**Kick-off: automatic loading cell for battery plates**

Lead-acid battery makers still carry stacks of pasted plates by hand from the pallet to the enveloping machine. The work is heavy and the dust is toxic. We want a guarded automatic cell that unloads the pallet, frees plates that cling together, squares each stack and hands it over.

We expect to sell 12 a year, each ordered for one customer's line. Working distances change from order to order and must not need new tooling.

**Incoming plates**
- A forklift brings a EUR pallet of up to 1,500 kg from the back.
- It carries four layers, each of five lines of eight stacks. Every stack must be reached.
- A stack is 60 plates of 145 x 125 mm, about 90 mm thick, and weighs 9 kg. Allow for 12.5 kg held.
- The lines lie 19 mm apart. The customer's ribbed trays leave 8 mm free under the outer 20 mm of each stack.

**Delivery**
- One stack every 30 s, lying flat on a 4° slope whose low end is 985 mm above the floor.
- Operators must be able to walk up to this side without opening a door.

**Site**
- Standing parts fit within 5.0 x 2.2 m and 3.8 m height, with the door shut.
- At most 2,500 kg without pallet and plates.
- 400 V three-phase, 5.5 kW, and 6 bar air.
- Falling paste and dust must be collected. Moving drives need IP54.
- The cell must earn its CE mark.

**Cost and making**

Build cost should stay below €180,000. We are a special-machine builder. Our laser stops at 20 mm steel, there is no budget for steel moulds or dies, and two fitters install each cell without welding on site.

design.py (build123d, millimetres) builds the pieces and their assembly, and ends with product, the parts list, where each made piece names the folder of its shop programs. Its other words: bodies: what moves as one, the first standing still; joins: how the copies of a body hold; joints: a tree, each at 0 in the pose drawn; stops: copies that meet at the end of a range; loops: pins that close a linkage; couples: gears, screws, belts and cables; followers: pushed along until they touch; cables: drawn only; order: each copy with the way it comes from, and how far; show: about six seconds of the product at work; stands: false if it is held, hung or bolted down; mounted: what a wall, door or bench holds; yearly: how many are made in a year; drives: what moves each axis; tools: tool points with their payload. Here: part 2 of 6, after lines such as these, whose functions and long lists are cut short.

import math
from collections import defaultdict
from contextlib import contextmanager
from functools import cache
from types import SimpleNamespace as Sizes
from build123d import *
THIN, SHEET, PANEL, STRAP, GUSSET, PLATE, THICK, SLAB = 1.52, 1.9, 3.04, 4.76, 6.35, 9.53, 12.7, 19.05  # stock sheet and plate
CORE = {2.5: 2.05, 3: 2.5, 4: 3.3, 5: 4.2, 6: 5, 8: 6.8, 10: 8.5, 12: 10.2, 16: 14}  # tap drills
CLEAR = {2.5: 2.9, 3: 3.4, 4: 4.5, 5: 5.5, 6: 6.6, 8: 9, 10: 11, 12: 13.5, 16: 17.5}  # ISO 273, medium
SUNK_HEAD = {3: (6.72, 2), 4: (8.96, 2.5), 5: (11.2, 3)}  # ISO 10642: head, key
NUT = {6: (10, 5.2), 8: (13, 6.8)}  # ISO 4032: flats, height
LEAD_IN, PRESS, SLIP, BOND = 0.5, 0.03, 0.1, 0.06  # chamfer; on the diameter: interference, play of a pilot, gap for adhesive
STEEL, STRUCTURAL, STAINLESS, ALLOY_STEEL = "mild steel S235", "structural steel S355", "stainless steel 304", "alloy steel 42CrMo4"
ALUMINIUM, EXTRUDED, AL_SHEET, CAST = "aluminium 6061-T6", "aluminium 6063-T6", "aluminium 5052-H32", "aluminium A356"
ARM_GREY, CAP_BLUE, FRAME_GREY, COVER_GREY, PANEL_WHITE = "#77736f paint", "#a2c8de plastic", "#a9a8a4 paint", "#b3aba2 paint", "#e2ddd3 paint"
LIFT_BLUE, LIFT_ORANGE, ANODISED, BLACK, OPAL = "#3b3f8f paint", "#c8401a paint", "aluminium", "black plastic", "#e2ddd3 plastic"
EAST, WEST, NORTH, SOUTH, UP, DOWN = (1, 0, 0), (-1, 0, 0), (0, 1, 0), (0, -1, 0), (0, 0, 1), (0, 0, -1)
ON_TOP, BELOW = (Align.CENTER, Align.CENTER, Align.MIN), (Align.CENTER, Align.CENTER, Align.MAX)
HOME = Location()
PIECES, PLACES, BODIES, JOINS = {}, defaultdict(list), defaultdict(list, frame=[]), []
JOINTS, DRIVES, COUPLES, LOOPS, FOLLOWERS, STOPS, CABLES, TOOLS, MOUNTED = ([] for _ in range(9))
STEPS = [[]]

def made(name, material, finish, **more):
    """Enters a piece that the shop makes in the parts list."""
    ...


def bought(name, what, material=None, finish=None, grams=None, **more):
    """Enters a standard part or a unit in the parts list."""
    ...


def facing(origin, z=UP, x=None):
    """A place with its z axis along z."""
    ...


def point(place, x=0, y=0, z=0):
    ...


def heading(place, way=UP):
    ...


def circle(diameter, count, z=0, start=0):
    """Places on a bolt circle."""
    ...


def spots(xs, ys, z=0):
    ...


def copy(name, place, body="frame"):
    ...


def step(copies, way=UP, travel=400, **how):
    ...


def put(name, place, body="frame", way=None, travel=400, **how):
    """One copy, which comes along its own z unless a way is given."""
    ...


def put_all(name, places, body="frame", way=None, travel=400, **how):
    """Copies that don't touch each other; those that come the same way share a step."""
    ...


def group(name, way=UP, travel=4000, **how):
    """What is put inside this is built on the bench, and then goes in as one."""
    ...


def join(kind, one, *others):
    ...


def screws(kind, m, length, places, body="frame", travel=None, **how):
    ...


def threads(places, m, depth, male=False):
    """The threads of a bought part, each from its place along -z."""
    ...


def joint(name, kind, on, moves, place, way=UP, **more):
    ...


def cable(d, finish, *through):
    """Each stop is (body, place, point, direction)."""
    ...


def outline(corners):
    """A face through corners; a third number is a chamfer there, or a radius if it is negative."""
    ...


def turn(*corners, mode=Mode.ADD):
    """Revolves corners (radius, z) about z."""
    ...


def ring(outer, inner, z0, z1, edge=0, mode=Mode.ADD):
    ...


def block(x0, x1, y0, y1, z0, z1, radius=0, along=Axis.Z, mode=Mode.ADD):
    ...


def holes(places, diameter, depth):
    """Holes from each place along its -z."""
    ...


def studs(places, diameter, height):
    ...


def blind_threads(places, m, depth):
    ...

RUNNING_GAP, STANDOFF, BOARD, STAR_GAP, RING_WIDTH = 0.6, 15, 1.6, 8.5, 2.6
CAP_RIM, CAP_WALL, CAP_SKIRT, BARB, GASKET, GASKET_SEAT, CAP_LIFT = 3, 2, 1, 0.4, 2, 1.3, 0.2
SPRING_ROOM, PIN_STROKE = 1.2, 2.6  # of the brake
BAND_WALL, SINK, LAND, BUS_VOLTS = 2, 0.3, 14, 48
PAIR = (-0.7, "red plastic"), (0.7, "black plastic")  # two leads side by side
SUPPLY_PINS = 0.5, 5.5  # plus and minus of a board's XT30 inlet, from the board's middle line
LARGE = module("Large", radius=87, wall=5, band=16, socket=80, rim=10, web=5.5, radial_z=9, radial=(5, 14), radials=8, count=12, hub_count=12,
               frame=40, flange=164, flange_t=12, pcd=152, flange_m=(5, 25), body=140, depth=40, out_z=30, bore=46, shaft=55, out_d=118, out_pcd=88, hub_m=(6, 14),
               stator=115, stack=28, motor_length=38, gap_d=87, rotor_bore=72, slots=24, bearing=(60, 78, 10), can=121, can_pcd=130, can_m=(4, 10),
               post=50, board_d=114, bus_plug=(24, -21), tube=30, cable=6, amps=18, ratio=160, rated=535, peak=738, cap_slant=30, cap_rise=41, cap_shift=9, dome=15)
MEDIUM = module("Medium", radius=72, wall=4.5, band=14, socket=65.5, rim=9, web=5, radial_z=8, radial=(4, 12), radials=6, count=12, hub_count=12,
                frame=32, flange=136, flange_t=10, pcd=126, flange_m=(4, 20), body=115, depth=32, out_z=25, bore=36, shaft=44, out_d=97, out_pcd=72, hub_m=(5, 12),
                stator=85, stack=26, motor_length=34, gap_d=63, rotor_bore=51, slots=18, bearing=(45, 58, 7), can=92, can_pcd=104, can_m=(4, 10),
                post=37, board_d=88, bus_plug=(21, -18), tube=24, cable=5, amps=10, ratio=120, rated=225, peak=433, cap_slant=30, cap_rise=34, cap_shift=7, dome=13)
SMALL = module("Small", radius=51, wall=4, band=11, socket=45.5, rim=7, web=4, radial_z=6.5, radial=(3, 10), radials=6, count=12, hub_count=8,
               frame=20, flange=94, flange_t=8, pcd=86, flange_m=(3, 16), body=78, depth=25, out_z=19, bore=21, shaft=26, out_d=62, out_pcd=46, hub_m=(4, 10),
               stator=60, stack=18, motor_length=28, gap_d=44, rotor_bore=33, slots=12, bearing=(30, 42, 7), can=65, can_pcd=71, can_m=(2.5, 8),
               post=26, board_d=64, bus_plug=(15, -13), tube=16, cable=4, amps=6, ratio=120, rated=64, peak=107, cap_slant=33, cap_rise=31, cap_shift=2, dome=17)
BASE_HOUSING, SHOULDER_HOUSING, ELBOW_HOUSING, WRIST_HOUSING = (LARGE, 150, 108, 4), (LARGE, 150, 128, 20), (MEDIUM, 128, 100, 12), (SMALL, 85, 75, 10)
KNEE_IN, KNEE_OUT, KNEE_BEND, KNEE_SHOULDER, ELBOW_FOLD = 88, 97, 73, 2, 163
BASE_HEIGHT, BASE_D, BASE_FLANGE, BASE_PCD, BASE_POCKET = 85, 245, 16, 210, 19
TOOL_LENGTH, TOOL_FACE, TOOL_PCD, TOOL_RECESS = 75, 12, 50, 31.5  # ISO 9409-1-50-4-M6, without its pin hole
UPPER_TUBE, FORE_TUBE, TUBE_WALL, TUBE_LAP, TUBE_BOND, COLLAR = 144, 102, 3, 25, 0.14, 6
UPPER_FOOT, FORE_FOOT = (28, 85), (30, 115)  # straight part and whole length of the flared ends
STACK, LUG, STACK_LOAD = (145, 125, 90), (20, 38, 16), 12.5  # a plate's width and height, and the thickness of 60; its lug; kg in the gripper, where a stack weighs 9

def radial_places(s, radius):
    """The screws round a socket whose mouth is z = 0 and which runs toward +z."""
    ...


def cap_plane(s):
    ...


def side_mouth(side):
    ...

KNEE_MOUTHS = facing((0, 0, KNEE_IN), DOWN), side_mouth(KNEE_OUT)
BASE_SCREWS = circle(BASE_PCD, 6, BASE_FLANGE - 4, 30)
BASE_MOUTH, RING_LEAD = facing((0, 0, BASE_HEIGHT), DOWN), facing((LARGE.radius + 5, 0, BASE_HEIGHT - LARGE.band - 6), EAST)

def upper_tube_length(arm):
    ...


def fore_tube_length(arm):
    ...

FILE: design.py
# ---------------------------------------------------------------- building an arm

def build_joint(name, housing, corner, body, output, on_output, speed, limits, way, mouth):
    """One module in its housing. body carries the housing and output the hub, which enters the socket at mouth; on_output: the output is the side nearer the base."""
    s, length = housing[1][:2]
    at, spin, brake, slip = corner * Pos(0, 0, length), f"{name} rotor", f"{name} brake", f"{name} brake star"
    front, rear = heading(at), heading(at, DOWN)
    part = lambda what, on=body, place=at, way=rear: put(f"{s.name} {what}", place, on, way)
    with group(name, way, 60):
        put(housing[0], corner, body)
        with group(f"{name} cartridge", front, 400):
            case, flange, wave = copy(f"{s.name} reducer case", at, body), copy(f"{s.name} reducer output", mouth, output), copy(f"{s.name} wave generator", at, spin)
            step([case, flange, wave])
            shaft, magnets = part("rotor shaft", spin), part("rotor", spin)
            inner, outer = copy(f"{s.name} bearing inner ring", at, spin), copy(f"{s.name} bearing outer ring", at, body)
            step([inner, outer], rear)
            with group(f"{name} motor", rear, 400):
                can, coils = part("motor can"), part("stator", way=front)
            screws("Cap screw", *s.can_m, [at * p for p in s.can_screws], body)
            step(solenoid := [copy("Brake solenoid", at * s.pin, body), copy("Brake pin", at * s.pin, brake)], rear)
            spring = part("brake spring", spin, at * Pos(0, 0, s.star))
            star, scale_ring = part("brake star", slip, at * Pos(0, 0, s.star - SHEET)), part("motor encoder ring", spin)
            put_all("Board standoff", [at * p for p in s.posts], body)
            part("drive board", place=at * Pos(0, 0, s.board) * Rot(X=180))
            screws("Cap screw", 3, 6, [at * p * Pos(0, 0, STANDOFF + BOARD) for p in s.posts], body)
        screws("Cap screw", *s.flange_m, [at * p for p in s.flange_screws], body)
        with group(f"{name} hub", front, 400):
            hub, tube, output_ring = part("output hub", output, mouth), part("cable tube", output), part("output encoder ring", output)
        screws("Cap screw", *s.hub_m, [mouth * p for p in s.hub_screws], output)
        put(f"{s.name} cap gasket", corner * cap_plane(s), body)
        join("snap", put(f"{s.name} cap", corner * cap_plane(s) * Pos(0, 0, CAP_LIFT), body), f"{housing[0]}-{len(PLACES[housing[0]])}")
    join("press", shaft, inner)
    join("glue", shaft, wave, magnets, scale_ring)
    join("glue", can, coils, outer)
    join("glue", tube, hub, output_ring)
    joint(name, "hinge", *((output, body) if on_output else (body, output)), at, DOWN if on_output else UP, range=limits)
    joint(spin, "hinge", body, spin, at * Pos(0, 0, s.wall_front - s.bearing[2] / 2))
    COUPLES.append({"follows": spin, "drive": name, "ratio": -s.ratio, "between": [wave, flange], "unit": True})
    DRIVES.append({"joint": name, "by": [coils, magnets], "rated": s.rated, "peak": s.peak, "speed": speed, "brake": True})
    joint(slip, "hinge", spin, slip, at * Pos(0, 0, s.star - SHEET / 2), holds_by=[spring, star])
    joint(brake, "slide", body, brake, at * s.pin * Pos(0, 0, 4), range=[0, PIN_STROKE])
    DRIVES.append({"joint": brake, "by": solenoid, "rated": 1, "peak": 2, "speed": 100, "brake": False})
    lead = at * s.lead
    for k, phase in enumerate(circle(2.2, 3)):
        cable(1.8, "red plastic", (body, lead * phase, (0, 0, s.rear - s.wall_front - 2), UP), (body, lead * phase, (0, 0, 1), UP), (body, lead, (0, 3 * (k - 1), STANDOFF), UP))
    for y, finish in PAIR:  # the brake's leads
        cable(1.2, finish, (body, at * s.pin, (3.9, y, 3), EAST), (body, at * s.pin, (8.5, y, 7.5), UP), (body, at * s.pin, (-1, y, STANDOFF), (-0.9, 0, 0.4)))
    top, bend = s.board - BOARD, 3.3 * s.cable
    through = [(body, at, (0, -2 * bend, top - 1), DOWN), (body, at, (0, -bend, top - 1 - bend), NORTH), (body, at, (0, 0, top - 1), UP), (output, at, (0, 0, s.web), UP)]
    aside = [(body, at, (s.post - 4, 0, top - s.cable / 2 - 1), EAST)]
    x, y = s.bus_plug  # the data pairs leave both cables for their own plugs
    cable(1.2, "white plastic", (body, at, (x, y, top - 1), DOWN), (body, at, (0, -bend, top - 1 - bend), WEST))
    cable(1.2, "white plastic", (body, at, (x, -1, top - s.cable / 2 - 1), EAST), (body, at, (s.post - 4, -1, top - s.cable / 2 - 1), EAST))
    return through, aside


def backward(stops):
    return [(body, place, p, tuple(-v for v in way)) for body, place, p, way in stops[::-1]]


def fasten(s, mouth, body, holder, seal=None):
    """Radial screws through a socket's rim, and the band that hides them."""
    screws("Sunk screw", *s.radial, [mouth * p for p in radial_places(s, s.stub - SINK)], body, 40)
    join("press", put(seal or f"{s.name} band", mouth, body, in_place="opened"), holder)


def build_link(name, start, body, ends, foot, tube, length):
    with group(name, heading(start), 60):
        lower = put(ends[0], start, body)
        pipe = put(tube, start * Pos(0, 0, foot), body)
        end = start * Pos(0, 0, foot + length + COLLAR)
        join("glue", pipe, lower, put(ends[1], end * Rot(X=180), body, heading(start)))
    return end


def build_arm(arm, place, stand, build_gripper):
    """Joints and links from the base outward; gives the stops by which the supply cable enters."""
    swing, lean, slope, pitch, tilt, roll = arm.pose
    name = lambda what: f"{arm.name} {what}"
    last = lambda piece: f"{piece}-{len(PLACES[piece])}"
    turret, upper, fore, wrist, hand, tool = map(name, ("turret", "upper arm", "forearm", "wrist", "hand", "tool"))
    full, onto = [-360, 360], lambda mouth, side: mouth * side_mouth(side).inverse()
    put("Arm base", place, stand)
    screws("Cap screw", 10, 30, [place * p for p in BASE_SCREWS], stand)
    corner = place * Pos(0, 0, BASE_HEIGHT + BASE_HOUSING[1]) * Rot(Z=swing - 90) * Rot(X=180)
    through1, aside1 = build_joint(name("J1"), ("Base housing", BASE_HOUSING), corner, turret, stand, True, 120, full, UP, place * BASE_MOUTH)
    fasten(LARGE, place * BASE_MOUTH, stand, last("Arm base"), "Light ring")
    for (x, finish), pin in zip(PAIR, SUPPLY_PINS):  # the light ring's leads run beside the supply cable to the first board
        beside = [(body, at, (p[0] + 5 + x if k else pin, *p[1:]), way) for k, (body, at, p, way) in enumerate(through1)]
        lead = [(stand, place * RING_LEAD, (x, y, z), way) for y, z, way in ((-12, -72, UP), (0, -30, UP), (0, -2, UP), (5.5, 3.5, NORTH), (11, -3, DOWN))]
        cable(1.2, finish, *beside, *lead)

    mouth = corner * side_mouth(BASE_HOUSING[2])
    corner = mouth * Rot(Z=180 + lean) * Pos(0, 0, -SHOULDER_HOUSING[1])
    through2, aside2 = build_joint(name("J2"), ("Shoulder housing", SHOULDER_HOUSING), corner, upper, turret, True, 120, full, heading(mouth, DOWN), mouth)
    fasten(LARGE, mouth, turret, last("Base housing"))

    mouth = corner * side_mouth(SHOULDER_HOUSING[2])
    end = build_link(upper, mouth * Rot(X=180), upper, ("Upper arm foot", "Upper arm collar"), UPPER_FOOT[1], arm.tubes[0], upper_tube_length(arm))
    fasten(LARGE, mouth, upper, last("Shoulder housing"))
    upper_way = [(upper, mouth, (0, 0, 0), DOWN), (upper, end, (0, 0, 0), UP)]
    corner = onto(end, ELBOW_HOUSING[2])
    folded = 90 - slope - lean
    mouth = corner * Pos(0, 0, ELBOW_HOUSING[1]) * Rot(Z=180 + folded)
    through3, aside3 = build_joint(name("J3"), ("Elbow housing", ELBOW_HOUSING), corner, upper, fore, False, 180, [-folded - ELBOW_FOLD, ELBOW_FOLD - folded], heading(end), mouth)
    fasten(MEDIUM, end, upper, last("Elbow housing"))

    knee = mouth * KNEE_MOUTHS[0].inverse()
    put("Elbow knee", knee, fore, heading(mouth))
    fasten(MEDIUM, mouth, fore, last("Elbow knee"))
    mouth = knee * KNEE_MOUTHS[1]
    end = build_link(fore, mouth * Rot(X=180), fore, ("Forearm foot", "Forearm collar"), FORE_FOOT[1], arm.tubes[1], fore_tube_length(arm))
    fasten(MEDIUM, mouth, fore, last("Elbow knee"))
    fore_way = [(fore, knee * Pos(KNEE_BEND, 0, KNEE_BEND) * Rot(Y=-45), (-KNEE_BEND, 0, 0), DOWN), (fore, mouth, (0, 0, 0), DOWN), (fore, end, (0, 0, 0), UP)]

    runs, mouth = [aside1 + backward(through2), aside2 + upper_way + backward(aside3), through3 + fore_way], end
    for axis, body, output, angle in (("J4", fore, wrist, 180 - slope - pitch), ("J5", wrist, hand, 270 - tilt), ("J6", hand, tool, roll)):
        corner = onto(mouth, WRIST_HOUSING[2])
        ahead = corner * Pos(0, 0, WRIST_HOUSING[1]) * Rot(Z=angle)
        through, aside = build_joint(name(axis), ("Wrist housing", WRIST_HOUSING), corner, body, output, False, 180, full, heading(mouth), ahead)
        fasten(SMALL, mouth, body, last("Wrist housing"))
        runs[-1] += backward(aside)
        runs.append(through)
        mouth = ahead
    put("Tool flange", mouth, tool)
    fasten(SMALL, mouth, tool, last("Tool flange"))
    runs[-1] += [(tool, mouth, (0, 0, TOOL_LENGTH + build_gripper(arm.name, tool, mouth * Pos(0, 0, TOOL_LENGTH))), UP)]
    for run, s in zip(runs, (LARGE, MEDIUM, SMALL, SMALL, SMALL, SMALL)):
        cable(s.cable, "black rubber", *run)
    return through1


# ---------------------------------------------------------------- plates, tubes and folded sheet

def rectangle(x0, x1, y0, y1, edge=0):
    return [(x0, y0, edge), (x1, y0, edge), (x1, y1, edge), (x0, y1, edge)]


def front_plane(y):
    """Corners are (x, z); the plate grows toward -y."""
    return Plane((0, y, 0), EAST, SOUTH)


def side_plane(x):
    """Corners are (y, z); the plate grows toward +x."""
    return Plane((x, 0, 0), NORTH, EAST)


def level(z):
    return Plane.XY.offset(z)


def on_front(y, xs, zs):
    return [facing((x, y, z), SOUTH) for x in xs for z in zs]


def on_back(y, xs, zs):
    return [facing((x, y, z), NORTH) for x in xs for z in zs]


def on_left(x, ys, zs):
    return [facing((x, y, z), WEST) for y in ys for z in zs]


def on_right(x, ys, zs):
    return [facing((x, y, z), EAST) for y in ys for z in zs]


def from_below(z, xs, ys):
    return [facing((x, y, z), DOWN) for x in xs for y in ys]


def sunk(places, depth):
    return [p * Pos(0, 0, -depth) for p in places]


def cut(plane, corners, thickness, mode=Mode.ADD):
    extrude(plane * outline(corners), thickness, dir=plane.z_dir, mode=mode)


def plate(plane, corners, thickness, *drilled, windows=()):
    """A flat piece; drilled: (places, diameter), each hole right through along its place's z."""
    with BuildPart() as flat:
        cut(plane, corners, thickness)
        for window in windows:
            cut(plane, window, thickness, Mode.SUBTRACT)
        for places, diameter in drilled:
            holes(sunk(places, -60), diameter, 120)
    return flat.part


def box_tube(x0, x1, y0, y1, z0, z1, wall, along, *drilled):
    """A length of hollow section; drilled: (places, diameter, depth)."""
    inset = [wall * (1 - abs(v)) for v in along.direction]
    with BuildPart() as tube:
        block(x0, x1, y0, y1, z0, z1, 2 * wall, along)
        block(x0 + inset[0], x1 - inset[0], y0 + inset[1], y1 - inset[1], z0 + inset[2], z1 - inset[2], wall, along, Mode.SUBTRACT)
        for places, diameter, depth in drilled:
            holes(places, diameter, depth)
    return tube.part


def fold(plane, path, thickness, width, inside=1):
    """Bent sheet: path is one face, with the metal to its left; bends are square, with an inside radius of so many thicknesses."""
    ways = [(Vector(b) - Vector(a)).normalized() for a, b in zip(path, path[1:])]
    left = [Vector(-w.Y, w.X) * thickness for w in ways]
    near, far = [path[0]], [tuple(Vector(path[0]) + left[0])[:2]]
    for k, corner in enumerate(path[1:-1]):
        outer = ways[k].cross(ways[k + 1]).Z > 0
        near.append((*corner, -thickness * (inside + outer)))
        far.append((*tuple(Vector(corner) + left[k] + left[k + 1])[:2], -thickness * (inside + 1 - outer)))
    cut(plane, [*near, path[-1], tuple(Vector(path[-1]) + left[-1])[:2], *far[::-1]], width)


def tray(length, width, height, thickness):
    """A sheet on z = 0, centred, with four edges folded up."""
    x, y, relief = length / 2, width / 2, 2 * thickness + 0.5
    fold(front_plane(y - relief), [(-x, height), (-x, 0), (x, 0), (x, height)], thickness, width - 2 * relief)
    fold(side_plane(relief - x), [(-y, height), (-y, 0), (y, 0), (y, height)], thickness, length - 2 * relief)


def weld(first, *others, way=UP, body="frame"):
    """Sets pieces against first and runs fillet welds round them; each is a name, or (name, place, way)."""
    new = [put(o, HOME_OF[-1], body, way) if isinstance(o, str) else put(o[0], HOME_OF[-1] * o[1], body, o[2] if len(o) > 2 else way) for o in others]
    join("weld", first, *new)
    return new


HOME_OF = [HOME]


@contextmanager
def weldment(name, origin, way=UP, **how):
    HOME_OF.append(origin)
    with group(name, way, **how):
        yield
    HOME_OF.pop()


def unit(parts, place, way=None, travel=400, body="frame"):
    """The parts of one bought unit, which come joined."""
    step(copies := [copy(name, place, body) for name in parts], way or heading(place), travel)
    return copies


@bought("Floor anchor", "floor anchor M12 with washer and nut, the part above the floor", "steel", "zinc steel", 50)
def make_floor_anchor():
    with BuildPart() as anchor:
        turn((0, -STRAP), (6, -STRAP), (6, 0), (12, 0), (12, 2.5), (6, 2.5), (6, 24, 1), (0, 24))
        with BuildSketch(level(2.5)):
            RegularPolygon(9, 6, major_radius=False)
        extrude(amount=10.8)
    return anchor.part


def hexagon_nut(m):
    with BuildPart() as nut:
        with BuildSketch():
            RegularPolygon(NUT[m][0] / 2, 6, major_radius=False)
            Circle(m / 2, mode=Mode.SUBTRACT)
        extrude(amount=NUT[m][1])
    return nut.part


@bought("Nut M6", "ISO4032 M6")
def make_nut_m6():
    return hexagon_nut(6)


@bought("Nut M8", "ISO4032 M8")
def make_nut_m8():
    return hexagon_nut(8)


EARTHS, BOSS, EARTH_LUG, LUG_REACH = {}, 12, 1.5, 26


@bought("Earth boss", "weld-on earthing boss M6, 16 x 12, left bare", "mild steel", "zinc steel", 16, threads=threads([Pos(0, 0, BOSS)], 6, 11))
def make_earth_boss():
    with BuildPart() as boss:
        ring(16, 0, 0, BOSS)
        holes([Pos(0, 0, BOSS)], 6, 11)
    return boss.part


@bought("Earth lug", "ring terminal M6 for a 6 mm2 earth wire, tinned", "copper", "nickel", 6)
def make_earth_lug():
    with BuildPart() as terminal:
        block(-8, LUG_REACH - 12, -8, 8, 0, EARTH_LUG, 5)
        block(LUG_REACH - 14, LUG_REACH, -3, 3, 0, 6, 2, Axis.X)
        holes([Pos(0, 0, EARTH_LUG)], CLEAR[6], EARTH_LUG)
    return terminal.part


def earth(name, holder, place, body="frame"):
    """An earthing point of its own on a steel piece; the wire leaves along the place's x."""
    join("weld", holder, put("Earth boss", place, body, travel=60))
    EARTHS[name] = place * Pos(0, 0, BOSS)
    put("Earth lug", EARTHS[name], body, travel=60)
    screws("Button screw", 6, 10, [EARTHS[name] * Pos(0, 0, EARTH_LUG)], body, 60)


def anchor(places, **how):
    MOUNTED.extend(put_all("Floor anchor", places, travel=40, **how))


# ---------------------------------------------------------------- slotted profiles

SERIES = {45: Sizes(slot=10, lip=5, depth=13.5, cavity=20, floor=12, corner=8.5, screw=(10, 25), key=7, pane=6, snug=PLATE, nut=6),  # 45 series, slot 10
          30: Sizes(slot=8, lip=2.5, depth=9, cavity=16, floor=8, corner=0, screw=(6, 16), key=5, snug=7.94, nut=5)}  # 30 series, slot 8
MEMBERS, PANES, GASKETS, BARS = {}, {}, {}, []
GASKET_SHOWS, PANE_PLAY = 3, 0.5


def slot_lines(size, grid):
    return [grid * (k + 0.5) - size / 2 for k in range(round(size / grid))]


def profile_section(w, h, grid):
    """The outline and the hollows of a slotted section."""
    s, corners, hollows = SERIES[grid], [], []
    half = [(s.slot / 2, 0), (s.slot / 2, s.lip), (s.cavity / 2, s.lip), (s.cavity / 2, s.depth - (s.cavity - s.floor) / 2), (s.floor / 2, s.depth)]
    for k, (run, rise) in enumerate([(w, h), (h, w)] * 2):
        side = [(-run / 2 + 1.5, 0), *[(at + u, v) for at in slot_lines(run, grid) for u, v in [(-u, v) for u, v in half] + half[::-1]], (run / 2 - 1.5, 0)]
        c, n = ((1, 0), (0, 1), (-1, 0), (0, -1))[k]
        corners += [(c * u - n * (v - rise / 2), n * u + c * (v - rise / 2)) for u, v in side]
    for x in (-1, 1) * bool(s.corner):
        for y in (-1, 1):
            a, b = x * (w / 2 - 2 - s.corner / 2), y * (h / 2 - 2 - s.corner / 2)
            hollows.append([p[:2] for p in rectangle(a - s.corner / 2, a + s.corner / 2, b - s.corner / 2, b + s.corner / 2)])
    if w > grid and h > grid:
        a, b = w / 2 - 3, 10
        hollows.append([p for c, n in ((1, 0), (0, 1), (-1, 0), (0, -1)) for p in [(c * u - n * v, n * u + c * v) for u, v in ((b + 3, -b - 3), (28, -b), (a, -b + 1), (a, b - 1), (28, b))]])
    elif w != h:
        hollows.append([p[:2] for p in (rectangle(-10, 10, -19.5, 19.5) if w > h else rectangle(-19.5, 19.5, -10, 10))])
    return corners, hollows, [(x, y) for x in slot_lines(w, grid) for y in slot_lines(h, grid)]


def bar(name, axis, x0, x1, y0, y1, z0, z1, grid=45, finish=ANODISED):
    """Enters a length of profile, by the room that it takes, in the cut list."""
    low, high, k = (x0, y0, z0), (x1, y1, z1), "XYZ".index(axis)
    w, h, length = (round(high[(k + i) % 3] - low[(k + i) % 3], 2) for i in (1, 2, 3))
    start = [low[i] if i == k else (low[i] + high[i]) / 2 for i in range(3)]
    ways = (EAST, NORTH, UP)
    made(name, EXTRUDED, finish)
    member = MEMBERS.setdefault(name, Sizes(w=w, h=h, length=length, grid=grid, tapped=set(), bored=set()))
    assert (member.w, member.h, member.length) == (w, h, length), name
    BARS.append(Sizes(name=name, k=k, low=low, high=high, place=facing(start, ways[k], ways[(k + 1) % 3]), member=member, screws=[]))
    return BARS[-1]


def bore(one, place, diameter):
    """A hole right across a profile, along a place's z."""
    local = one.place.inverse() * place
    along_x, (x, y, z) = abs(heading(local)[0]) > 0.5, point(local)
    one.member.bored.add(("X", round(y, 2), round(z, 2), diameter) if along_x else ("Y", round(x, 2), round(z, 2), diameter))


def connect(*bars):
    """Where an end meets a slot, its core is tapped for a screw whose head lies in that slot, and a hole lets the key through."""
    for one in bars:
        m, s = one.member, SERIES[one.member.grid]
        for end, x, y in [(end, x, y) for end in (0, 1) for x, y in profile_section(m.w, m.h, m.grid)[2]]:
            face = one.place * Pos(x, y, end * m.length) * Rot(X=180 * (1 - end))
            at = point(face, z=0.1)
            for other in bars:
                if other.k != one.k and all(a < v < b for a, v, b in zip(other.low, at, other.high)):
                    m.tapped.add((end, x, y))
                    bore(other, face, s.key)
                    one.screws.append(face * Pos(0, 0, s.lip))


def slot_profile(name):
    m = MEMBERS[name]
    corners, hollows, cores = profile_section(m.w, m.h, m.grid)
    thread = SERIES[m.grid].screw
    with BuildPart() as profile:
        with BuildSketch():
            Polygon(*corners, align=None)
            for hollow in hollows:
                Polygon(*hollow, align=None, mode=Mode.SUBTRACT)
            with Locations(*cores):
                Circle(CORE[thread[0]] / 2, mode=Mode.SUBTRACT)
        extrude(amount=m.length)
        holes([Pos(x, y, end * m.length) * Rot(X=180 * (1 - end)) for end, x, y in sorted(m.tapped)], *thread)
        for way, across, z, diameter in sorted(m.bored):
            holes([facing((m.w / 2, across, z), EAST) if way == "X" else facing((across, m.h / 2, z), NORTH)], diameter, m.w if way == "X" else m.h)
    return profile.part


def fit(one, way=UP, body="frame", travel=3600):
    """A profile goes in with its screws started, their heads sliding along the slots of its neighbours."""
    if not one.screws:
        one.copy = put(one.name, one.place, body, way, travel)
        return one.copy
    with group(f"{one.name} {len(PLACES[one.name]) + 1} with screws", way, travel):
        one.copy = put(one.name, one.place, body)
        screws("Button screw", *SERIES[one.member.grid].screw, one.screws, body)
    return one.copy


def glaze(name, first, second, span, clear=True, way=UP, body="frame", grid=45, outside=-1, drilled=(), leaves=1, corner=0, snug=False):
    """A pane in the slots of two profiles and of those at the ends of span. A snug one fills the slot, a thin one has a gasket; corner: a chamfer, where no slot runs past the corners."""
    s, k = SERIES[grid], first.k
    across = max((i for i in range(3) if i != k), key=lambda i: abs(first.low[i] - second.low[i]))
    normal, ways = 3 - k - across, (EAST, NORTH, UP)
    centre, (lower, upper) = [0, 0, 0], sorted((first, second), key=lambda b: b.low[across])
    centre[k], centre[across] = sum(span) / 2, (lower.high[across] + upper.low[across]) / 2
    centre[normal] = max(first.low[normal], second.low[normal]) + grid / 2 if outside < 0 else min(first.high[normal], second.high[normal]) - grid / 2
    centre[normal] -= outside * s.slot / 2
    place = facing(centre, Vector(ways[normal]) * outside, ways[k])
    w, h, grip = span[1] - span[0], upper.low[across] - lower.high[across], 2 * (s.depth - PANE_PLAY)
    thickness, leaf = s.snug if snug else s.pane if clear else PANEL, (w + grip) / leaves
    made(name, *(("PC", "clear") if clear else ("PC", OPAL) if snug else (AL_SHEET, PANEL_WHITE)))
    PANES[name] = leaf, h + grip, thickness, [(place.inverse() * p, d) for p, d in drilled], corner
    for i in range(leaves):
        put(name, place * Pos(leaf * (i + 0.5 - leaves / 2)), body, way, 3600)
    if not snug:
        GASKETS[f"{name} gasket"] = w, h, grip, thickness, s.slot
        bought(f"{name} gasket", f"slot gasket strip, black, {(w + h) / 500:.1f} m", "rubber EPDM", "black rubber")
        put(f"{name} gasket", place, body, way, 3600)


def pane(name):
    w, h, thickness, drilled, corner = PANES[name]
    return plate(Plane.XY, rectangle(-w / 2, w / 2, -h / 2, h / 2, corner), thickness, *[([p], d) for p, d in drilled])


def gasket(name):
    w, h, grip, start, slot = GASKETS[name]
    with BuildPart() as strip:
        with BuildSketch(level(start)):
            Rectangle(w + grip, h + grip)
            Rectangle(w - 2 * GASKET_SHOWS, h - 2 * GASKET_SHOWS, mode=Mode.SUBTRACT)
        extrude(amount=slot - start)
    return strip.part


def hammer_nut(grid):
    s = SERIES[grid]
    with BuildPart() as nut:
        with BuildSketch():
            Circle(s.cavity / 2 - 0.5)
            Rectangle(s.slot - 0.3, s.cavity, mode=Mode.INTERSECT)
        extrude(amount=-grid / 11)
        Cylinder(s.slot / 2 - 0.3, 2, align=ON_TOP)
        holes([Pos(0, 0, 2)], s.nut, 10)
    return nut.part


@bought("Hammer nut", "quarter-turn nut M6 with round ends, for a 10 mm slot", "mild steel", "zinc steel", 5.5, threads=threads([Pos(0, 0, 2)], 6, 6))
def make_hammer_nut():
    return hammer_nut(45)


@bought("Small hammer nut", "quarter-turn nut M5 with round ends, for an 8 mm slot", "mild steel", "zinc steel", 2.3, threads=threads([Pos(0, 0, 2)], 5, 4.7))
def make_small_hammer_nut():
    return hammer_nut(30)


def slot_nuts(faces, along, grid=45, body="frame"):
    """Hammer nuts drop into the slot under each place, and turn a quarter; along is the way that the slot runs."""
    for face in faces:
        nut = put("Hammer nut" if grid == 45 else "Small hammer nut", facing(point(face, z=-SERIES[grid].lip), heading(face), along), body, travel=30)
        STEPS[-1][-1]["turn"] = {"at": point(face), "axis": heading(face), "angle": 90}


def slot_screws(faces, thickness, grid=45, body="frame", **how):
    length = max(n for n in (8, 10, 12, 16, 20) if n <= thickness + SERIES[grid].depth - 0.6)
    return screws("Button screw", SERIES[grid].nut, length, sunk(faces, -thickness), body, length + 20, **how)


def hang(name, place, faces, along, thickness, grid=45, body="frame", way=None, **how):
    """A fitting on hammer nuts; faces are where its screws enter the profile."""
    slot_nuts(faces, along, grid, body)
    new = put(name, place, body, way or heading(faces[0]), 60)
    slot_screws(faces, thickness, grid, body, **how)
    return new


# ---------------------------------------------------------------- preparation station
# Its origin is on the floor under its front left corner.

STATION_X, STATION_Y, STATION_L, STATION_W, DECK_Z = -1090, 745, 1085, 920, 845
STATION = Pos(STATION_X, STATION_Y, 0)
LEG, LEG_WALL, CROSS_WALL, LEG_FOOT, SKIRT_LOW, SKIRT_TOP, PAN_Z = 60, 5, 8, 70, 138, 365, 176
LEG_TOP, RAIL_Z = DECK_Z - PLATE, DECK_Z - PLATE - LEG / 2
LEG_XS, LEG_YS = (SHEET + LEG / 2, STATION_L - SHEET - LEG / 2), (SHEET + LEG / 2, STATION_W - SHEET - LEG / 2)
LEG_PLACES = [Pos(x, y) * Rot(Z=a) for x, y, a in ((LEG_XS[0], LEG_YS[0], 0), (LEG_XS[1], LEG_YS[0], 90), (LEG_XS[1], LEG_YS[1], 180), (LEG_XS[0], LEG_YS[1], 270))]
COVER_ZS, RAIL_SCREWS = (SKIRT_TOP + 20, RAIL_Z), (-235, 235)
DRAWER_XS, DRAWER_W, DRAWER_L, DRAWER_H = (352, 798), 420, 800, 48
TIE_YS = (470, 505)  # bolts of the pedestal's tie bracket
SIDE_SKIRT, TIE_DOWN_Y = Pos(0, SHEET) * Rot(Z=90), 200
TIE_DOWN = on_left(0, (TIE_DOWN_Y - 22, TIE_DOWN_Y + 10), [112])
EXTRACTION, HOOD_DUCT = facing((STATION_L / 2, STATION_W, 272), NORTH, DOWN), (154, 150)  # for the dust hose, which draws the hood's air down through the chutes
SCANNER_SHELF = on_front(0, (935, 995), (300,))
# A shuttle carries a cradle from the bay to the opening in the roof. The cradle takes the stack lying, and a crank and rod turn it upright against a guide.
BREAKER = Pos(215, 285, DECK_Z)  # under the cradle's pivot
AXIS_H, AXIS_ENDS, CARRIAGE_TOP, SHUTTLE_TRAVEL = 46, (-130, 865), 62, 800
AXIS_FEET = (-40, 400, 810)

AXIS_SCREWS = spots(AXIS_FEET, (-56, 56), 8)
CHUTE, CHUTES = 85, [BREAKER * Pos(x) for x in (25, 700)]  # one over each drawer: where the stack is worked, and where it is loaded
VALVES, VALVE_HALF, VALVE_XS = Pos(674, 720, DECK_Z), 44, range(-27, 28, 18)
DECK_HOLE, PAN_HOLE = Pos(116, 0), Pos(700, 850, PAN_Z)  # cable ways
VALVE_SCREWS = spots((-VALVE_HALF - 12, VALVE_HALF + 12), (0,), 8)
# Hood of 30 profile: a fixed lower tier, and a lid that is hinged at the back
HOOD, HOOD_RIGHT, HOOD_SPLIT, HOOD_TOP, HOOD_CAP = 30, -302, 1037, 1410, 4
LID_X, LID_SWING, OPENING = (STATION_X + HOOD_CAP, -341), 75, (-530, 1112)  # OPENING: the far right corner of the way through the roof
SENSOR_POST, SENSOR_Z = (-135, 1405), 1170
POST_CLEAT = facing((SENSOR_POST[0] + HOOD / 2 - STATION_X, SENSOR_POST[1] + HOOD - STATION_Y, DECK_Z), UP, NORTH)
HOOD_CLEATS = [facing((x, y, DECK_Z), UP, way) for x in (120, 680) for y, way in ((HOOD, NORTH), (STATION_W - HOOD, SOUTH))]


@made("Station leg", STEEL, COVER_GREY)
def make_station_leg():
    h = LEG / 2
    return box_tube(-h, h, -h, h, LEG_FOOT + SLAB, LEG_TOP, LEG_WALL, Axis.Z, (on_front(-h, [0], COVER_ZS) + on_left(-h, [0], COVER_ZS), 5, LEG_WALL))


@made("Leg plate", STEEL, COVER_GREY)
def make_leg_plate():
    return plate(level(LEG_FOOT), rectangle(-LEG / 2, LEG / 2, -LEG / 2, LEG / 2, -2 * LEG_WALL), SLAB, ([Pos(0, 0, LEG_FOOT)], 16))


@bought("Foot base", "base 72 with rubber pad, for a levelling foot, 800 kg", "PA6-GF30", "#3a3632 plastic", 75)
def make_foot_base():
    with BuildPart() as base:
        turn((0, 0), (36, 0), (36, 10), (16, 24), (6, 24), (6, 10), (0, 10))
    return base.part


@bought("Foot spindle", "levelling spindle M16 x 100 with lock nut", "steel", "zinc steel", 220, threads=threads([Pos(0, 0, 120)], 16, 50, male=True))
def make_foot_spindle():
    with BuildPart() as spindle:
        turn((0, 10), (6 + PRESS / 2, 10, LEAD_IN), (6 + PRESS / 2, 24), (8, 24), (8, 120, 1), (0, 120))
        for z, height in ((26, 10), (LEG_FOOT - 13, 13)):
            with BuildSketch(level(z)):
                RegularPolygon(12, 6, major_radius=False)
            extrude(amount=height)
    return spindle.part


def station_rail(length, wall, places, m):
    h = LEG / 2
    return box_tube(-length / 2, length / 2, -h, h, -h, h, wall, Axis.X, (on_front(-h, places, [0]), m, wall))


@made("Station long rail", STEEL, COVER_GREY)
def make_station_long_rail():
    return station_rail(LEG_XS[1] - LEG_XS[0] - LEG, LEG_WALL, RAIL_SCREWS, 5)


@made("Station cross rail", STEEL, COVER_GREY)
def make_station_cross_rail():
    return station_rail(LEG_YS[1] - LEG_YS[0] - LEG, CROSS_WALL, [STATION_W / 2 - y for y in TIE_YS], 8)


@made("Station deck", STEEL, COVER_GREY)
def make_station_deck():
    mounts = [BREAKER * p for p in AXIS_SCREWS]
    dust = [rectangle(x + 5 - CHUTE, x + CHUTE - 5, y + a, y + b, -15) for x, y, _ in (c.position for c in CHUTES) for a, b in ((-190, -75), (75, 190))]
    return plate(level(LEG_TOP), rectangle(0, STATION_L, 0, STATION_W, -4), PLATE, (mounts, 8), ([VALVES * p for p in VALVE_SCREWS] + [p * Pos(22) for p in (*HOOD_CLEATS, POST_CLEAT)], 5), ([VALVES * DECK_HOLE], 50), windows=dust)


@made("Dust chute", STEEL, COVER_GREY)
def make_dust_chute():
    with BuildPart() as chute:  # half of the duct between deck and drawers
        fold(level(-560), [(-CHUTE, 200 - SHEET), (-CHUTE, -200), (CHUTE, -200)], SHEET, 560 - PLATE)
    return chute.part


@made("Drawer pan", STEEL, COVER_GREY)
def make_drawer_pan():
    (x0, x1), (y0, y1), h, s = LEG_XS, LEG_YS, LEG / 2, SHEET
    corners = [(x0 + h, s), (x1 - h, s), (x1 - h, y0 + h), (x1 + h, y0 + h), (x1 + h, y1 - h), (x1 - h, y1 - h), (x1 - h, y1 + h), (x0 + h, y1 + h), (x0 + h, y1 - h), (s, y1 - h), (s, y0 + h), (x0 + h, y0 + h)]
    return plate(level(PAN_Z), corners, PANEL, ([PAN_HOLE], 50))


@made("Drawer guide", STEEL, COVER_GREY)
def make_drawer_guide():
    with BuildPart() as guide:
        block(-4, 4, 70, DRAWER_L, PAN_Z + PANEL, PAN_Z + PANEL + 20)
    return guide.part


def skirt(length, toe=72):
    return [(0, LEG_FOOT), (toe, LEG_FOOT), (toe, SKIRT_LOW, -8), (length - 50, SKIRT_LOW, -8), (length - 50, LEG_FOOT), (length, LEG_FOOT), (length, SKIRT_TOP - 1), (0, SKIRT_TOP - 1)]


@made("Front skirt", STEEL, COVER_GREY)
def make_front_skirt():
    mouths = [rectangle(x - DRAWER_W / 2 - 1, x + DRAWER_W / 2 + 1, PAN_Z + PANEL - 0.5, PAN_Z + PANEL + DRAWER_H + 2) for x in DRAWER_XS]
    return plate(front_plane(SHEET), skirt(STATION_L), SHEET, (SCANNER_SHELF, CLEAR[5]), windows=mouths)


@made("Rear skirt", STEEL, COVER_GREY)
def make_rear_skirt():
    return plate(front_plane(STATION_W), skirt(STATION_L), SHEET, ([EXTRACTION], HOOD_DUCT[1]))


@bought("Hood duct", "weld-on duct spigot 154 x 2, 60 long, for a hose", "mild steel", COVER_GREY, 450)
def make_hood_duct():
    with BuildPart() as spigot:
        ring(*HOOD_DUCT, 0, 60)
    return spigot.part


@made("Side skirt", STEEL, COVER_GREY)
def make_side_skirt():
    return plate(Plane.XZ, skirt(STATION_W - 2 * SHEET, TIE_DOWN_Y + 34), SHEET, ([SIDE_SKIRT.inverse() * p for p in TIE_DOWN], CLEAR[6]))


def cover(length, *more):
    """The screw places of a cover, centred on x = 0, with its outside on y = 0."""
    corners = on_front(0, (SHEET + LEG / 2 - length / 2, length / 2 - SHEET - LEG / 2), COVER_ZS)
    return corners + list(more)


LONG_COVER, SIDE_COVER = cover(STATION_L, *on_front(0, RAIL_SCREWS, [RAIL_Z])), cover(STATION_W)
COVER_PLACES = [Pos(STATION_L / 2, 0), Pos(STATION_L / 2, STATION_W) * Rot(Z=180), Pos(0, STATION_W / 2) * Rot(Z=-90), Pos(STATION_L, STATION_W / 2) * Rot(Z=90)]


@made("Station long cover", STEEL, COVER_GREY)
def make_station_long_cover():
    return plate(front_plane(SHEET), rectangle(-STATION_L / 2, STATION_L / 2, SKIRT_TOP, LEG_TOP - 0.5), SHEET, (LONG_COVER, CLEAR[5]))


@made("Station side cover", STEEL, COVER_GREY)
def make_station_side_cover():
    half, own = STATION_W / 2 - SHEET - 0.5, COVER_PLACES[2].inverse()
    return plate(front_plane(SHEET), rectangle(-half, half, SKIRT_TOP, LEG_TOP - 0.5), SHEET, (SIDE_COVER, CLEAR[5]), ([own * p for p in on_left(0, TIE_YS, [RAIL_Z])], CLEAR[8]))


@made("Cable box", STEEL, "#c2baab paint")
def make_cable_box():
    with BuildPart() as box:
        tray(158, 268, 100, SHEET)
    return box.part


@made("Dust drawer", STEEL, COVER_GREY)
def make_dust_drawer():
    with BuildPart() as drawer:
        tray(DRAWER_W, DRAWER_L, DRAWER_H, SHEET)
    return drawer.part


DRAWER_HANDLE = on_front(-DRAWER_L / 2 - GUSSET, (-30, 30), [14])


@made("Drawer front", STEEL, COVER_GREY)
def make_drawer_front():
    return plate(front_plane(-DRAWER_L / 2), rectangle(-DRAWER_W / 2 - 10, DRAWER_W / 2 + 10, -4, DRAWER_H + 8, -2), GUSSET, (DRAWER_HANDLE, 5))


@bought("Drop handle", "folding case handle 120, stainless", "stainless steel", "stainless steel", 150)
def make_drop_handle():
    face = -DRAWER_L / 2 - GUSSET
    with BuildPart() as handle:
        block(-58, 58, face - 4, face, 0, 26)
        cut(front_plane(face - 4), rectangle(-64, 64, -32, 6, -10), 7)
        cut(front_plane(face - 4), rectangle(-57, 57, -25, 1, -4), 7, Mode.SUBTRACT)
        holes(sunk(DRAWER_HANDLE, -4), CLEAR[5], 4)
    return handle.part


SHUTTLE = "servo belt axis actuator 80 x 46, stroke 800, with 400 W motor and its drive, 800 N"
BED_Z, PIVOT_Z, BED_X, BED_Y = CARRIAGE_TOP + PLATE, 278, (-125, 215), 160
CARRIAGE_SCREWS = spots((-85, 25), (-22, 22), BED_Z)
# The cradle's origin is its pivot. Upright, the stack stands on the platform and leans on the back, toward -x; it is drawn half way between lying and upright
HALF_TURN, CRANK, CRANK_AT = 45, 64, (-32, 104)
PIVOT = Pos(0, 0, PIVOT_Z)
CRADLE = PIVOT * Rot(Y=-HALF_TURN)
PLATFORM_Z, CRADLE_BACK, CHEEK_Y, GUIDE_HALF = 24, -STACK[2] / 2, 127, 40  # back and guide are narrow enough to stand between the prongs of the forks
PIN, PIN_SHOULDER, PIN_BUSH, BUSH_FLANGE = 12, 16, 15, 3.2
CHEEK_OUT = CHEEK_Y + PLATE
STAND_Y = CHEEK_OUT + 0.05 + BUSH_FLANGE
ROD_LENGTH = math.dist(CRANK_AT, (0, PIVOT_Z))
ROD = Pos(CRANK, 0, PIVOT_Z) * Rot(Y=math.degrees(math.atan2(-CRANK_AT[0], PIVOT_Z - CRANK_AT[1])))  # from its upper eye toward -z
EAR = (Rot(Y=HALF_TURN) * Pos(CRANK)).position
MOTOR_FACE, CRANK_HUB = 120 - THICK, Pos(CRANK_AT[0], 0, CRANK_AT[1])
MOTOR_SCREWS = [CRANK_HUB * p for p in on_front(-MOTOR_FACE, (-23.5, 23.5), (-23.5, 23.5))]
CRANK_SCREWS = on_front(-CHEEK_Y, (-10, 10), (-10, 10))
STAND_SCREWS = from_below(CARRIAGE_TOP, (-106, -56), [-STAND_Y - THICK / 2])
BRACKET_SCREWS = from_below(CARRIAGE_TOP, (CRANK_AT[0] - 34, CRANK_AT[0] + 34), [-MOTOR_FACE - THICK / 2])
GUIDE_BODY, YOKE, GUIDE_STROKE, GUIDE_X, GUIDE_Z = 48, 12, 20, 130, PIVOT_Z + 82
GUIDE_FACE, GUIDE_PLACE = GUIDE_BODY + 1 + YOKE, facing((GUIDE_X, 0, GUIDE_Z), WEST, NORTH)
GUIDE_THREADS, CYLINDER_SCREWS = spots((-14, 14), [0], GUIDE_FACE), from_below(-THICK, (-18, 18), [0])
GUIDE_FEET = from_below(CARRIAGE_TOP, [GUIDE_X + THICK / 2], (-30, 30))
TIER_ZS, SHUFFLE_BODY, SHUFFLE_STROKE, JAW_TIP, JAW_VEE = (48, 82, 116), 70, 30, 92, 14
SHUFFLE_SCREWS, SHUFFLE_THREADS = on_front(-CHEEK_OUT - 6, (-23, 23), [0]), spots((-5.5, 5.5), [8 - CHEEK_Y], 6)
VIBRATOR_AT = facing((CRADLE_BACK - GUSSET, 0, 84), WEST, UP)
VIBRATOR_SCREWS = from_below(0, (-24, 24), [0])
TERMINAL = Pos(152, -128, BED_Z)
TERMINAL_SCREWS = spots((-48, 48), [0], 5)


@bought("Shuttle axis", SHUTTLE, "aluminium", "#55585c paint", 8200)
def make_shuttle_axis():
    with BuildPart() as axis:
        block(*AXIS_ENDS, -40, 40, 0, AXIS_H)
        for y in (-1, 1):
            block(AXIS_ENDS[0] + 20, AXIS_ENDS[1] - 15, y * 40 - 5, y * 40 + 5, 28, 36, mode=Mode.SUBTRACT)
        for x in AXIS_FEET:
            block(x - 20, x + 20, -68, 68, 0, 8)
        block(AXIS_ENDS[0], AXIS_ENDS[0] + 40, 40, 60, 0, 24)
        block(AXIS_ENDS[0], AXIS_ENDS[0] + 58, 56, 180, 0, 58, 6, Axis.Y)
        holes(AXIS_SCREWS, CLEAR[8], 8)
    return axis.part


@bought("Shuttle carriage", SHUTTLE, "aluminium", ANODISED, 700, threads=threads(sunk(CARRIAGE_SCREWS, PLATE), 6, 12))
def make_shuttle_carriage():
    half = [(46, CARRIAGE_TOP), (46, 28.1), (35.1, 28.1), (35.1, 35.9), (40.1, 35.9), (40.1, AXIS_H + 0.1)]
    with BuildPart() as carriage:
        cut(side_plane(-100), half + [(-y, z) for y, z in half[::-1]], 140)
        holes(sunk(CARRIAGE_SCREWS, PLATE), 6, 12)
    return carriage.part


def mirrored(places):
    return places + [facing((p.position.X, -p.position.Y, p.position.Z), heading(p)) for p in places]


@made("Shuttle plate", ALUMINIUM, ANODISED)
def make_shuttle_plate():
    (x0, x1), y, notch = BED_X, BED_Y, 1 - CHEEK_Y  # the crank dips into the notch, and dust falls through the windows
    corners = [(x0, -y, -5), (-38, -y), (-38, notch + 1, -4), (62, notch + 1, -4), (62, -y), (x1, -y, -5), (x1, y, -5), (x0, y, -5)]
    return plate(level(CARRIAGE_TOP), corners, PLATE, (CARRIAGE_SCREWS + mirrored(STAND_SCREWS) + BRACKET_SCREWS + GUIDE_FEET, CLEAR[6]), ([TERMINAL * p for p in TERMINAL_SCREWS], 5),
                 windows=[rectangle(-95, 100, 52, 122, -12), rectangle(-95, 100, -92, -52, -12)])


@made("Pivot stand", ALUMINIUM, ANODISED)
def make_pivot_stand():
    """A post with a crooked neck: the shuffling cylinders swing down over it."""
    z = PIVOT_Z
    corners = [(-120, BED_Z), (-42, BED_Z), (-42, z - 72, -12), (8, z - 22), (24, z - 22, 10), (24, z + 22, 10), (-24, z + 22, 10), (-24, z - 20), (-40, z - 36, -6), (-86, z - 36, 8), (-86, BED_Z + 55, -20), (-120, BED_Z + 24)]
    with BuildPart() as stand:
        cut(front_plane(-STAND_Y), corners, THICK)
        holes(on_front(-STAND_Y - THICK, [0], [z]), PIN_BUSH, THICK)
        blind_threads(sunk(STAND_SCREWS, PLATE), 6, 13)
    return stand.part


@bought("Cradle bush", "flanged plain bush 12 x 15 x 16, sintered bronze", "bronze", "bronze", 12)
def make_cradle_bush():
    with BuildPart() as bush:
        turn(((PIN + 0.05) / 2, 0), (10, 0), (10, BUSH_FLANGE), ((PIN_BUSH + PRESS) / 2, BUSH_FLANGE), ((PIN_BUSH + PRESS) / 2, BUSH_FLANGE + THICK, 0.3), ((PIN + 0.05) / 2, BUSH_FLANGE + THICK))
    return bush.part


@bought("Cradle pin", "shoulder screw 12 x 16 with a short M10 thread, hardened and ground", "alloy steel", "bright steel", 34, threads=threads([HOME], 10, 9.5, male=True))
def make_cradle_pin():
    with BuildPart() as pin:
        turn((0, -9.5), (5, -9.5, 0.6), (5, 0), (PIN / 2, 0), (PIN / 2, PIN_SHOULDER), (9, PIN_SHOULDER), (9, PIN_SHOULDER + 9, 0.8), (0, PIN_SHOULDER + 9))
        with BuildSketch(level(PIN_SHOULDER + 9)):
            RegularPolygon(3, 6, major_radius=False)
        extrude(amount=-5, mode=Mode.SUBTRACT)
    return pin.part


@made("Cradle cheek", STAINLESS, "stainless steel")
def make_cradle_cheek():
    """Both cheeks have the ear, so the drive can be built on either side."""
    x, z = EAR.X, EAR.Z
    corners = [(48, 6, -8), (48, 34, -8), (36, 60), (36, 140, -14), (-36, 140, -14), (-36, 60), (-56, 34, -8), (-56, 6, -8), (-16, -20, -16), (x - 4, z - 24, -14), (x + 24, z + 4, -14)]
    pins = on_front(-CHEEK_Y, [0], [0]) + on_front(-CHEEK_Y, [x], [z])
    return plate(front_plane(-CHEEK_Y), corners, PLATE, (on_front(-CHEEK_Y, [0], TIER_ZS), 25), ([Pos(0, 0, z) * p for z in TIER_ZS for p in SHUFFLE_SCREWS], 5), (pins, 10))


@made("Platform", STAINLESS, "stainless steel")
def make_platform():
    return plate(level(PLATFORM_Z - GUSSET), rectangle(CRADLE_BACK - GUSSET, -CRADLE_BACK, -CHEEK_Y, CHEEK_Y), GUSSET, windows=[rectangle(-30, 30, y - 11, y + 11, -8) for y in (-100, 100)])


@made("Cradle back", STAINLESS, "stainless steel")
def make_cradle_back():
    corners = [(-GUIDE_HALF, PLATFORM_Z), (GUIDE_HALF, PLATFORM_Z), (GUIDE_HALF, PLATFORM_Z + 112, -8), (-GUIDE_HALF, PLATFORM_Z + 112, -8)]
    return plate(side_plane(CRADLE_BACK - GUSSET), corners, GUSSET, ([VIBRATOR_AT * p for p in VIBRATOR_SCREWS], 5))


@bought("Vibrator", "pneumatic piston vibrator, 6 bar, 300 N", "aluminium", "#8d8f92 paint", 330)
def make_vibrator():
    with BuildPart() as vibrator:
        block(-32, 32, -16, 16, 0, 6, 8)
        ring(32, 0, 6, 48)
        ring(36, 0, 48, 60, 2)
        holes(VIBRATOR_SCREWS, CLEAR[5], 6)
    return vibrator.part


GEAR_MOTOR = "servo gear motor actuator 60 with output flange, planetary 50 to 1, brake and its drive, 24 V 100 W, 16 N m"


@bought("Cradle motor", GEAR_MOTOR, "aluminium", "#3a3c3e paint", 1900, threads=threads(MOTOR_SCREWS, 5, 10))
def make_cradle_motor():
    x, z = CRANK_AT
    with BuildPart() as motor:
        block(x - 30, x + 30, -MOTOR_FACE, 45, z - 30, z + 30, 4, Axis.Y)
        holes(on_front(-MOTOR_FACE, [x], [z]), 40.1, 24)
        holes(MOTOR_SCREWS, 5, 10)
    return motor.part


@bought("Cradle motor flange", GEAR_MOTOR, "steel", "bright steel", 300, threads=threads(CRANK_SCREWS, 5, 10))
def make_cradle_motor_flange():
    with BuildPart() as flange:
        studs([facing((0, -CHEEK_Y, 0), NORTH)], 40, CHEEK_Y - MOTOR_FACE + 23.9)
        holes(CRANK_SCREWS, 5, 10)
    return flange.part


@made("Motor bracket", ALUMINIUM, ANODISED)
def make_motor_bracket():
    x, z = CRANK_AT
    with BuildPart() as bracket:
        cut(front_plane(-MOTOR_FACE), [(x - 42, BED_Z), (x + 42, BED_Z), (x + 42, z + 36, 12), (x - 42, z + 36, 12)], THICK)
        holes(on_front(-MOTOR_FACE - THICK, [x], [z]), 44, THICK)
        holes(sunk(MOTOR_SCREWS, -THICK), CLEAR[5], THICK)
        blind_threads(sunk(BRACKET_SCREWS, PLATE), 6, 13)
    return bracket.part


@made("Crank", STAINLESS, "stainless steel")
def make_crank():
    with BuildPart() as crank:
        with BuildSketch(front_plane(-CHEEK_Y)):
            Circle(24)
            Polygon((0, -24), (CRANK, -15), (CRANK, 15), (0, 24), align=None)
            with Locations((CRANK, 0)):
                Circle(15)
                Circle(5, mode=Mode.SUBTRACT)
        extrude(amount=PLATE)
        holes(sunk(CRANK_SCREWS, -PLATE), CLEAR[5], PLATE)
    return crank.part


@made("Connecting rod", ALUMINIUM, "#e4e2dc paint")
def make_connecting_rod():
    with BuildPart() as rod:
        with BuildSketch(front_plane(-STAND_Y)):
            with Locations((0, -ROD_LENGTH / 2)):
                Rectangle(15, ROD_LENGTH)
            with Locations((0, 0), (0, -ROD_LENGTH)):
                Circle(20)
                Circle(PIN_BUSH / 2, mode=Mode.SUBTRACT)
        extrude(amount=THICK)
    return rod.part


@made("Guide stand", STEEL, "#6f6f6a paint")
def make_guide_stand():
    with BuildPart() as stand:
        cut(side_plane(GUIDE_X), [(-42, BED_Z), (42, BED_Z), (42, GUIDE_Z + 18, -5), (-42, GUIDE_Z + 18, -5)], THICK)
        holes([GUIDE_PLACE * p for p in CYLINDER_SCREWS], CLEAR[6], THICK)
        blind_threads(sunk(GUIDE_FEET, PLATE), 6, 13)
    return stand.part


@made("Guide gusset", STEEL, "#6f6f6a paint")
def make_guide_gusset():
    x, toe = GUIDE_X + THICK, BED_X[1]
    return plate(front_plane(GUSSET / 2), [(x, BED_Z), (toe, BED_Z), (toe, GUIDE_Z - 110), (x + 8, GUIDE_Z - 14), (x, GUIDE_Z - 14)], GUSSET)


GUIDE_CYLINDER, SHUFFLE_CYLINDER = "guided air cylinder 16 x 20, 120 N at 6 bar", "round air cylinder 25 x 30 with front flange and non-rotating rod, 290 N at 6 bar"


@bought("Guide cylinder", GUIDE_CYLINDER, "aluminium", ANODISED, 280, threads=threads(sunk(CYLINDER_SCREWS, THICK), 6, 13))
def make_guide_cylinder():
    with BuildPart() as body:
        block(-40, 40, -15, 15, 0, GUIDE_BODY, 3)
        holes(spots((-30, 0, 30), [0], GUIDE_BODY), 10.1, GUIDE_BODY - 2)
        holes(sunk(CYLINDER_SCREWS, THICK), 6, 13)
    return body.part


@bought("Guide yoke", GUIDE_CYLINDER, "steel", "chrome", 200, threads=threads(GUIDE_THREADS, 5, 10))
def make_guide_yoke():
    with BuildPart() as yoke:
        block(-38, 38, -12, 12, GUIDE_BODY + 1, GUIDE_FACE)
        studs(spots((-30, 0, 30), [0], 3), 10, GUIDE_BODY - 2)
        holes(GUIDE_THREADS, 5, 10)
    return yoke.part


@made("Stack guide", STAINLESS, "stainless steel")
def make_stack_guide():
    with BuildPart() as guide:  # it closes a millimetre further than the stack is thick
        cut(level(GUIDE_FACE), rectangle(-GUIDE_HALF, GUIDE_HALF, -46, 46, -8), STRAP)
        holes(sunk(GUIDE_THREADS, -STRAP), CLEAR[5], STRAP)
        with Locations(*sunk(GUIDE_THREADS, -STRAP - 1)):
            Cone(1, SUNK_HEAD[5][0] / 2 + 1, SUNK_HEAD[5][0] / 2, align=BELOW, mode=Mode.SUBTRACT)
    return guide.part


@bought("Shuffle cylinder", SHUFFLE_CYLINDER, "aluminium", "#dcdcda paint", 170)
def make_shuffle_cylinder():
    end = -CHEEK_OUT - SHUFFLE_BODY
    with BuildPart() as body:
        block(-31, 31, -CHEEK_OUT - 6, -CHEEK_OUT, -14, 14, 9, Axis.Y)
        studs([facing((0, end, 0), NORTH)], 30, SHUFFLE_BODY - 1)
        holes(on_front(end, [0], [0]), 10, 2)
        holes(on_back(-CHEEK_OUT, [0], [0]), 10.1, SHUFFLE_BODY - 6)
        holes(SHUFFLE_SCREWS, CLEAR[5], 6)
    return body.part


@bought("Shuffle rod", SHUFFLE_CYLINDER, "steel", "chrome", 70, threads=threads(SHUFFLE_THREADS, 5, 9))
def make_shuffle_rod():
    with BuildPart() as rod:
        block(-10, 10, 2 - CHEEK_Y, 14 - CHEEK_Y, -6, 6)
        studs([facing((0, 2 - CHEEK_Y, 0), SOUTH)], 10, PLATE + SHUFFLE_BODY - 5)
        holes(SHUFFLE_THREADS, 5, 9)
    return rod.part


def shuffle_jaw(vee):
    """vee: how far the middle of the working edge stands out. Drawn back, it leaves room for a blade beside the stack."""
    half, edge = STACK[2] / 2 - 1, -JAW_TIP - max(vee, 0)
    nose = [(half, edge, -2), *([(0, edge + vee, -4)] if vee else []), (-half, edge, -2)]
    return plate(level(6), [(-half, 1 - CHEEK_Y), (half, 1 - CHEEK_Y), *nose], GUSSET, (SHUFFLE_THREADS, CLEAR[5]))


@made("Pointed jaw", STAINLESS, "stainless steel")
def make_pointed_jaw():
    return shuffle_jaw(JAW_VEE)


@made("Notched jaw", STAINLESS, "stainless steel")
def make_notched_jaw():
    return shuffle_jaw(-JAW_VEE)


@made("Aligning block", STAINLESS, "stainless steel")
def make_aligning_block():
    return shuffle_jaw(0)


@bought("Shuttle valves", "valve terminal on a foot, five 5/2 solenoid valves 24 V with field bus", "aluminium", "#cfd2d6 paint", 750)
def make_shuttle_valves():
    with BuildPart() as valves:
        block(-57, 57, -25, 25, 0, 5, 4)
        block(-22, 22, -20, 20, 5, 22)
        block(-40, 40, -30, 30, 22, 56, 3)
        studs(spots(range(-30, 31, 15), (-14, 14), 56), 10, 12)
        studs([facing((-40, y, 40), WEST) for y in (-14, 14)], 14, 3)
        holes(TERMINAL_SCREWS, CLEAR[5], 5)
    return valves.part


@bought("Valve block", "valve terminal, four 5/2 solenoid valves 24 V and eight inputs, with dump valve and air service unit", "aluminium", "#c5c8cc paint", 1300)
def make_valve_block():
    with BuildPart() as valves:
        block(-VALVE_HALF - 24, VALVE_HALF + 24, -45, 45, 0, 8)
        block(-VALVE_HALF, VALVE_HALF, -45, 45, 8, 36)
        with Locations(*spots(VALVE_XS, [0], 36)):
            Box(16, 80, 34, align=ON_TOP)
        holes(VALVE_SCREWS, CLEAR[5], 8)
    return valves.part


@made("Hood cleat", STEEL, "zinc steel")
def make_hood_cleat():
    with BuildPart() as cleat:
        fold(front_plane(14), [(0, 32), (0, 0), (34, 0)], SHEET, 28)
        holes([Pos(22, 0, SHEET), facing((SHEET, 0, HOOD / 2 + 3), EAST)], CLEAR[5], SHEET)
    return cleat.part


LID_HINGE, LID_HINGE_OUT = "counterbalanced torque hinge 120 for profile 30, 35 N m, with a stop at 75 degrees", 12
LID_HINGE_HOLES = spots((-45, 45), [-HOOD / 2]), spots((-19, 19), [HOOD / 2])
LID_HINGE_XS, LID_HANDLE_XS, LID_HANDLE_HOLES = (-980, -715, -450), (-915, -525), spots((-56, 56), [0])


@bought("Lid hinge leaf", LID_HINGE, "steel", "black paint", 260)
def make_lid_hinge_leaf():
    with BuildPart() as leaf:
        block(-60, 60, -30, -9.8, 0, 5)
        for x in (-60, 30):
            studs([facing((x, 0, LID_HINGE_OUT), EAST)], 20, 30)
            block(x, x + 30, -9.8, 0, 0, 8)
        studs([facing((-30, 0, LID_HINGE_OUT), EAST)], 8, 60)
        block(-10, 10, -30, -19, 0, 5, mode=Mode.SUBTRACT)
        holes(sunk(LID_HINGE_HOLES[0], -5), CLEAR[5], 5)
    return leaf.part


@bought("Lid hinge knuckle", LID_HINGE, "steel", "black paint", 190)
def make_lid_hinge_knuckle():
    with BuildPart() as leaf:
        block(-29.9, 29.9, 2, 30, 0, 5)
        studs([facing((-29.9, 0, LID_HINGE_OUT), EAST)], 20, 59.8)
        shut = Pos(0, 0, LID_HINGE_OUT) * Rot(X=-LID_SWING) * Pos(0, 0, -LID_HINGE_OUT)  # its finger meets the fixed rail when the lid is open
        cut(Plane(shut * side_plane(-8).location), [(0, 9), (-21, 9), (-21, 0), (-29, 0), (-29, 16, 4), (0, 16)], 16)
        holes([facing((30, 0, LID_HINGE_OUT), EAST)], 8.08, 60)
        holes(sunk(LID_HINGE_HOLES[1], -5), CLEAR[5], 5)
    return leaf.part


@bought("Lid handle", "bow handle 135, black", "PA6-GF30", BLACK, 60)
def make_lid_handle():
    with BuildPart() as handle:
        cut(front_plane(12), [(-67, 0), (-45, 0), (-40, 28, -8), (40, 28, -8), (45, 0), (67, 0), (67, 8), (58, 40, -14), (-58, 40, -14), (-67, 8)], 24)
        holes(sunk(LID_HANDLE_HOLES, -6), CLEAR[5], 6)
        holes(sunk(LID_HANDLE_HOLES, -40), 11, 34)
    return handle.part


@bought("Hood cap", "end cap for profile 30 x 30, black", "PA6", BLACK, 5)
def make_hood_cap():
    with BuildPart() as end:
        block(-15, 15, -15, 15, 0, HOOD_CAP, 2)
        Cylinder(CORE[6] / 2 + 0.02, 10, align=BELOW)
    return end.part


LID_SWITCH_YS = 868, 945
ROOF_SENSORS = [facing((x, y, HOOD_TOP - HOOD), DOWN, way) for x, y, way in ((-690, OPENING[1] + HOOD / 2, EAST), (-520, OPENING[1] + HOOD / 2, EAST), (LID_X[1] - HOOD / 2, 1050, NORTH))]
POST_SENSOR = facing((SENSOR_POST[0] + HOOD, SENSOR_POST[1] + HOOD / 2, SENSOR_Z), EAST, UP)


@bought("Lid switch", "coded safety switch 24 V with green status lamp", "PBT-GF30", "#35b860 plastic", 70)
def make_lid_switch():
    with BuildPart() as switch:
        block(-12, 14, -12, 12, 0, 4)
        block(12, 48, -26, 26, 0, 26, 3)
        block(20, 44, -13, 13, 26, 50, 5)  # lamp
        holes([Pos(0, 0, 4)], CLEAR[5], 4)
    return switch.part


@bought("Stack sensor", "laser distance sensor 24 V with red lamp, on its bracket", "ABS", "#c0303a plastic", 40)
def make_stack_sensor():
    with BuildPart() as sensor:
        block(-11, 16, -11, 11, 0, 3)
        block(13, 16, -11, 11, 3, 26)
        block(13, 43, -11, 11, 22, 52, 3, Axis.Y)
        holes([Pos(28, 0, 52)], 12, 1)
        holes([Pos(0, 0, 3)], CLEAR[5], 3)
    return sensor.part


def air_axis(name, on, case, rod, place, stroke, force):
    joint(name, "slide", on, name, place, range=stroke)
    DRIVES.append({"joint": name, "by": [case, rod], "rated": force, "peak": force, "speed": 200, "brake": False})
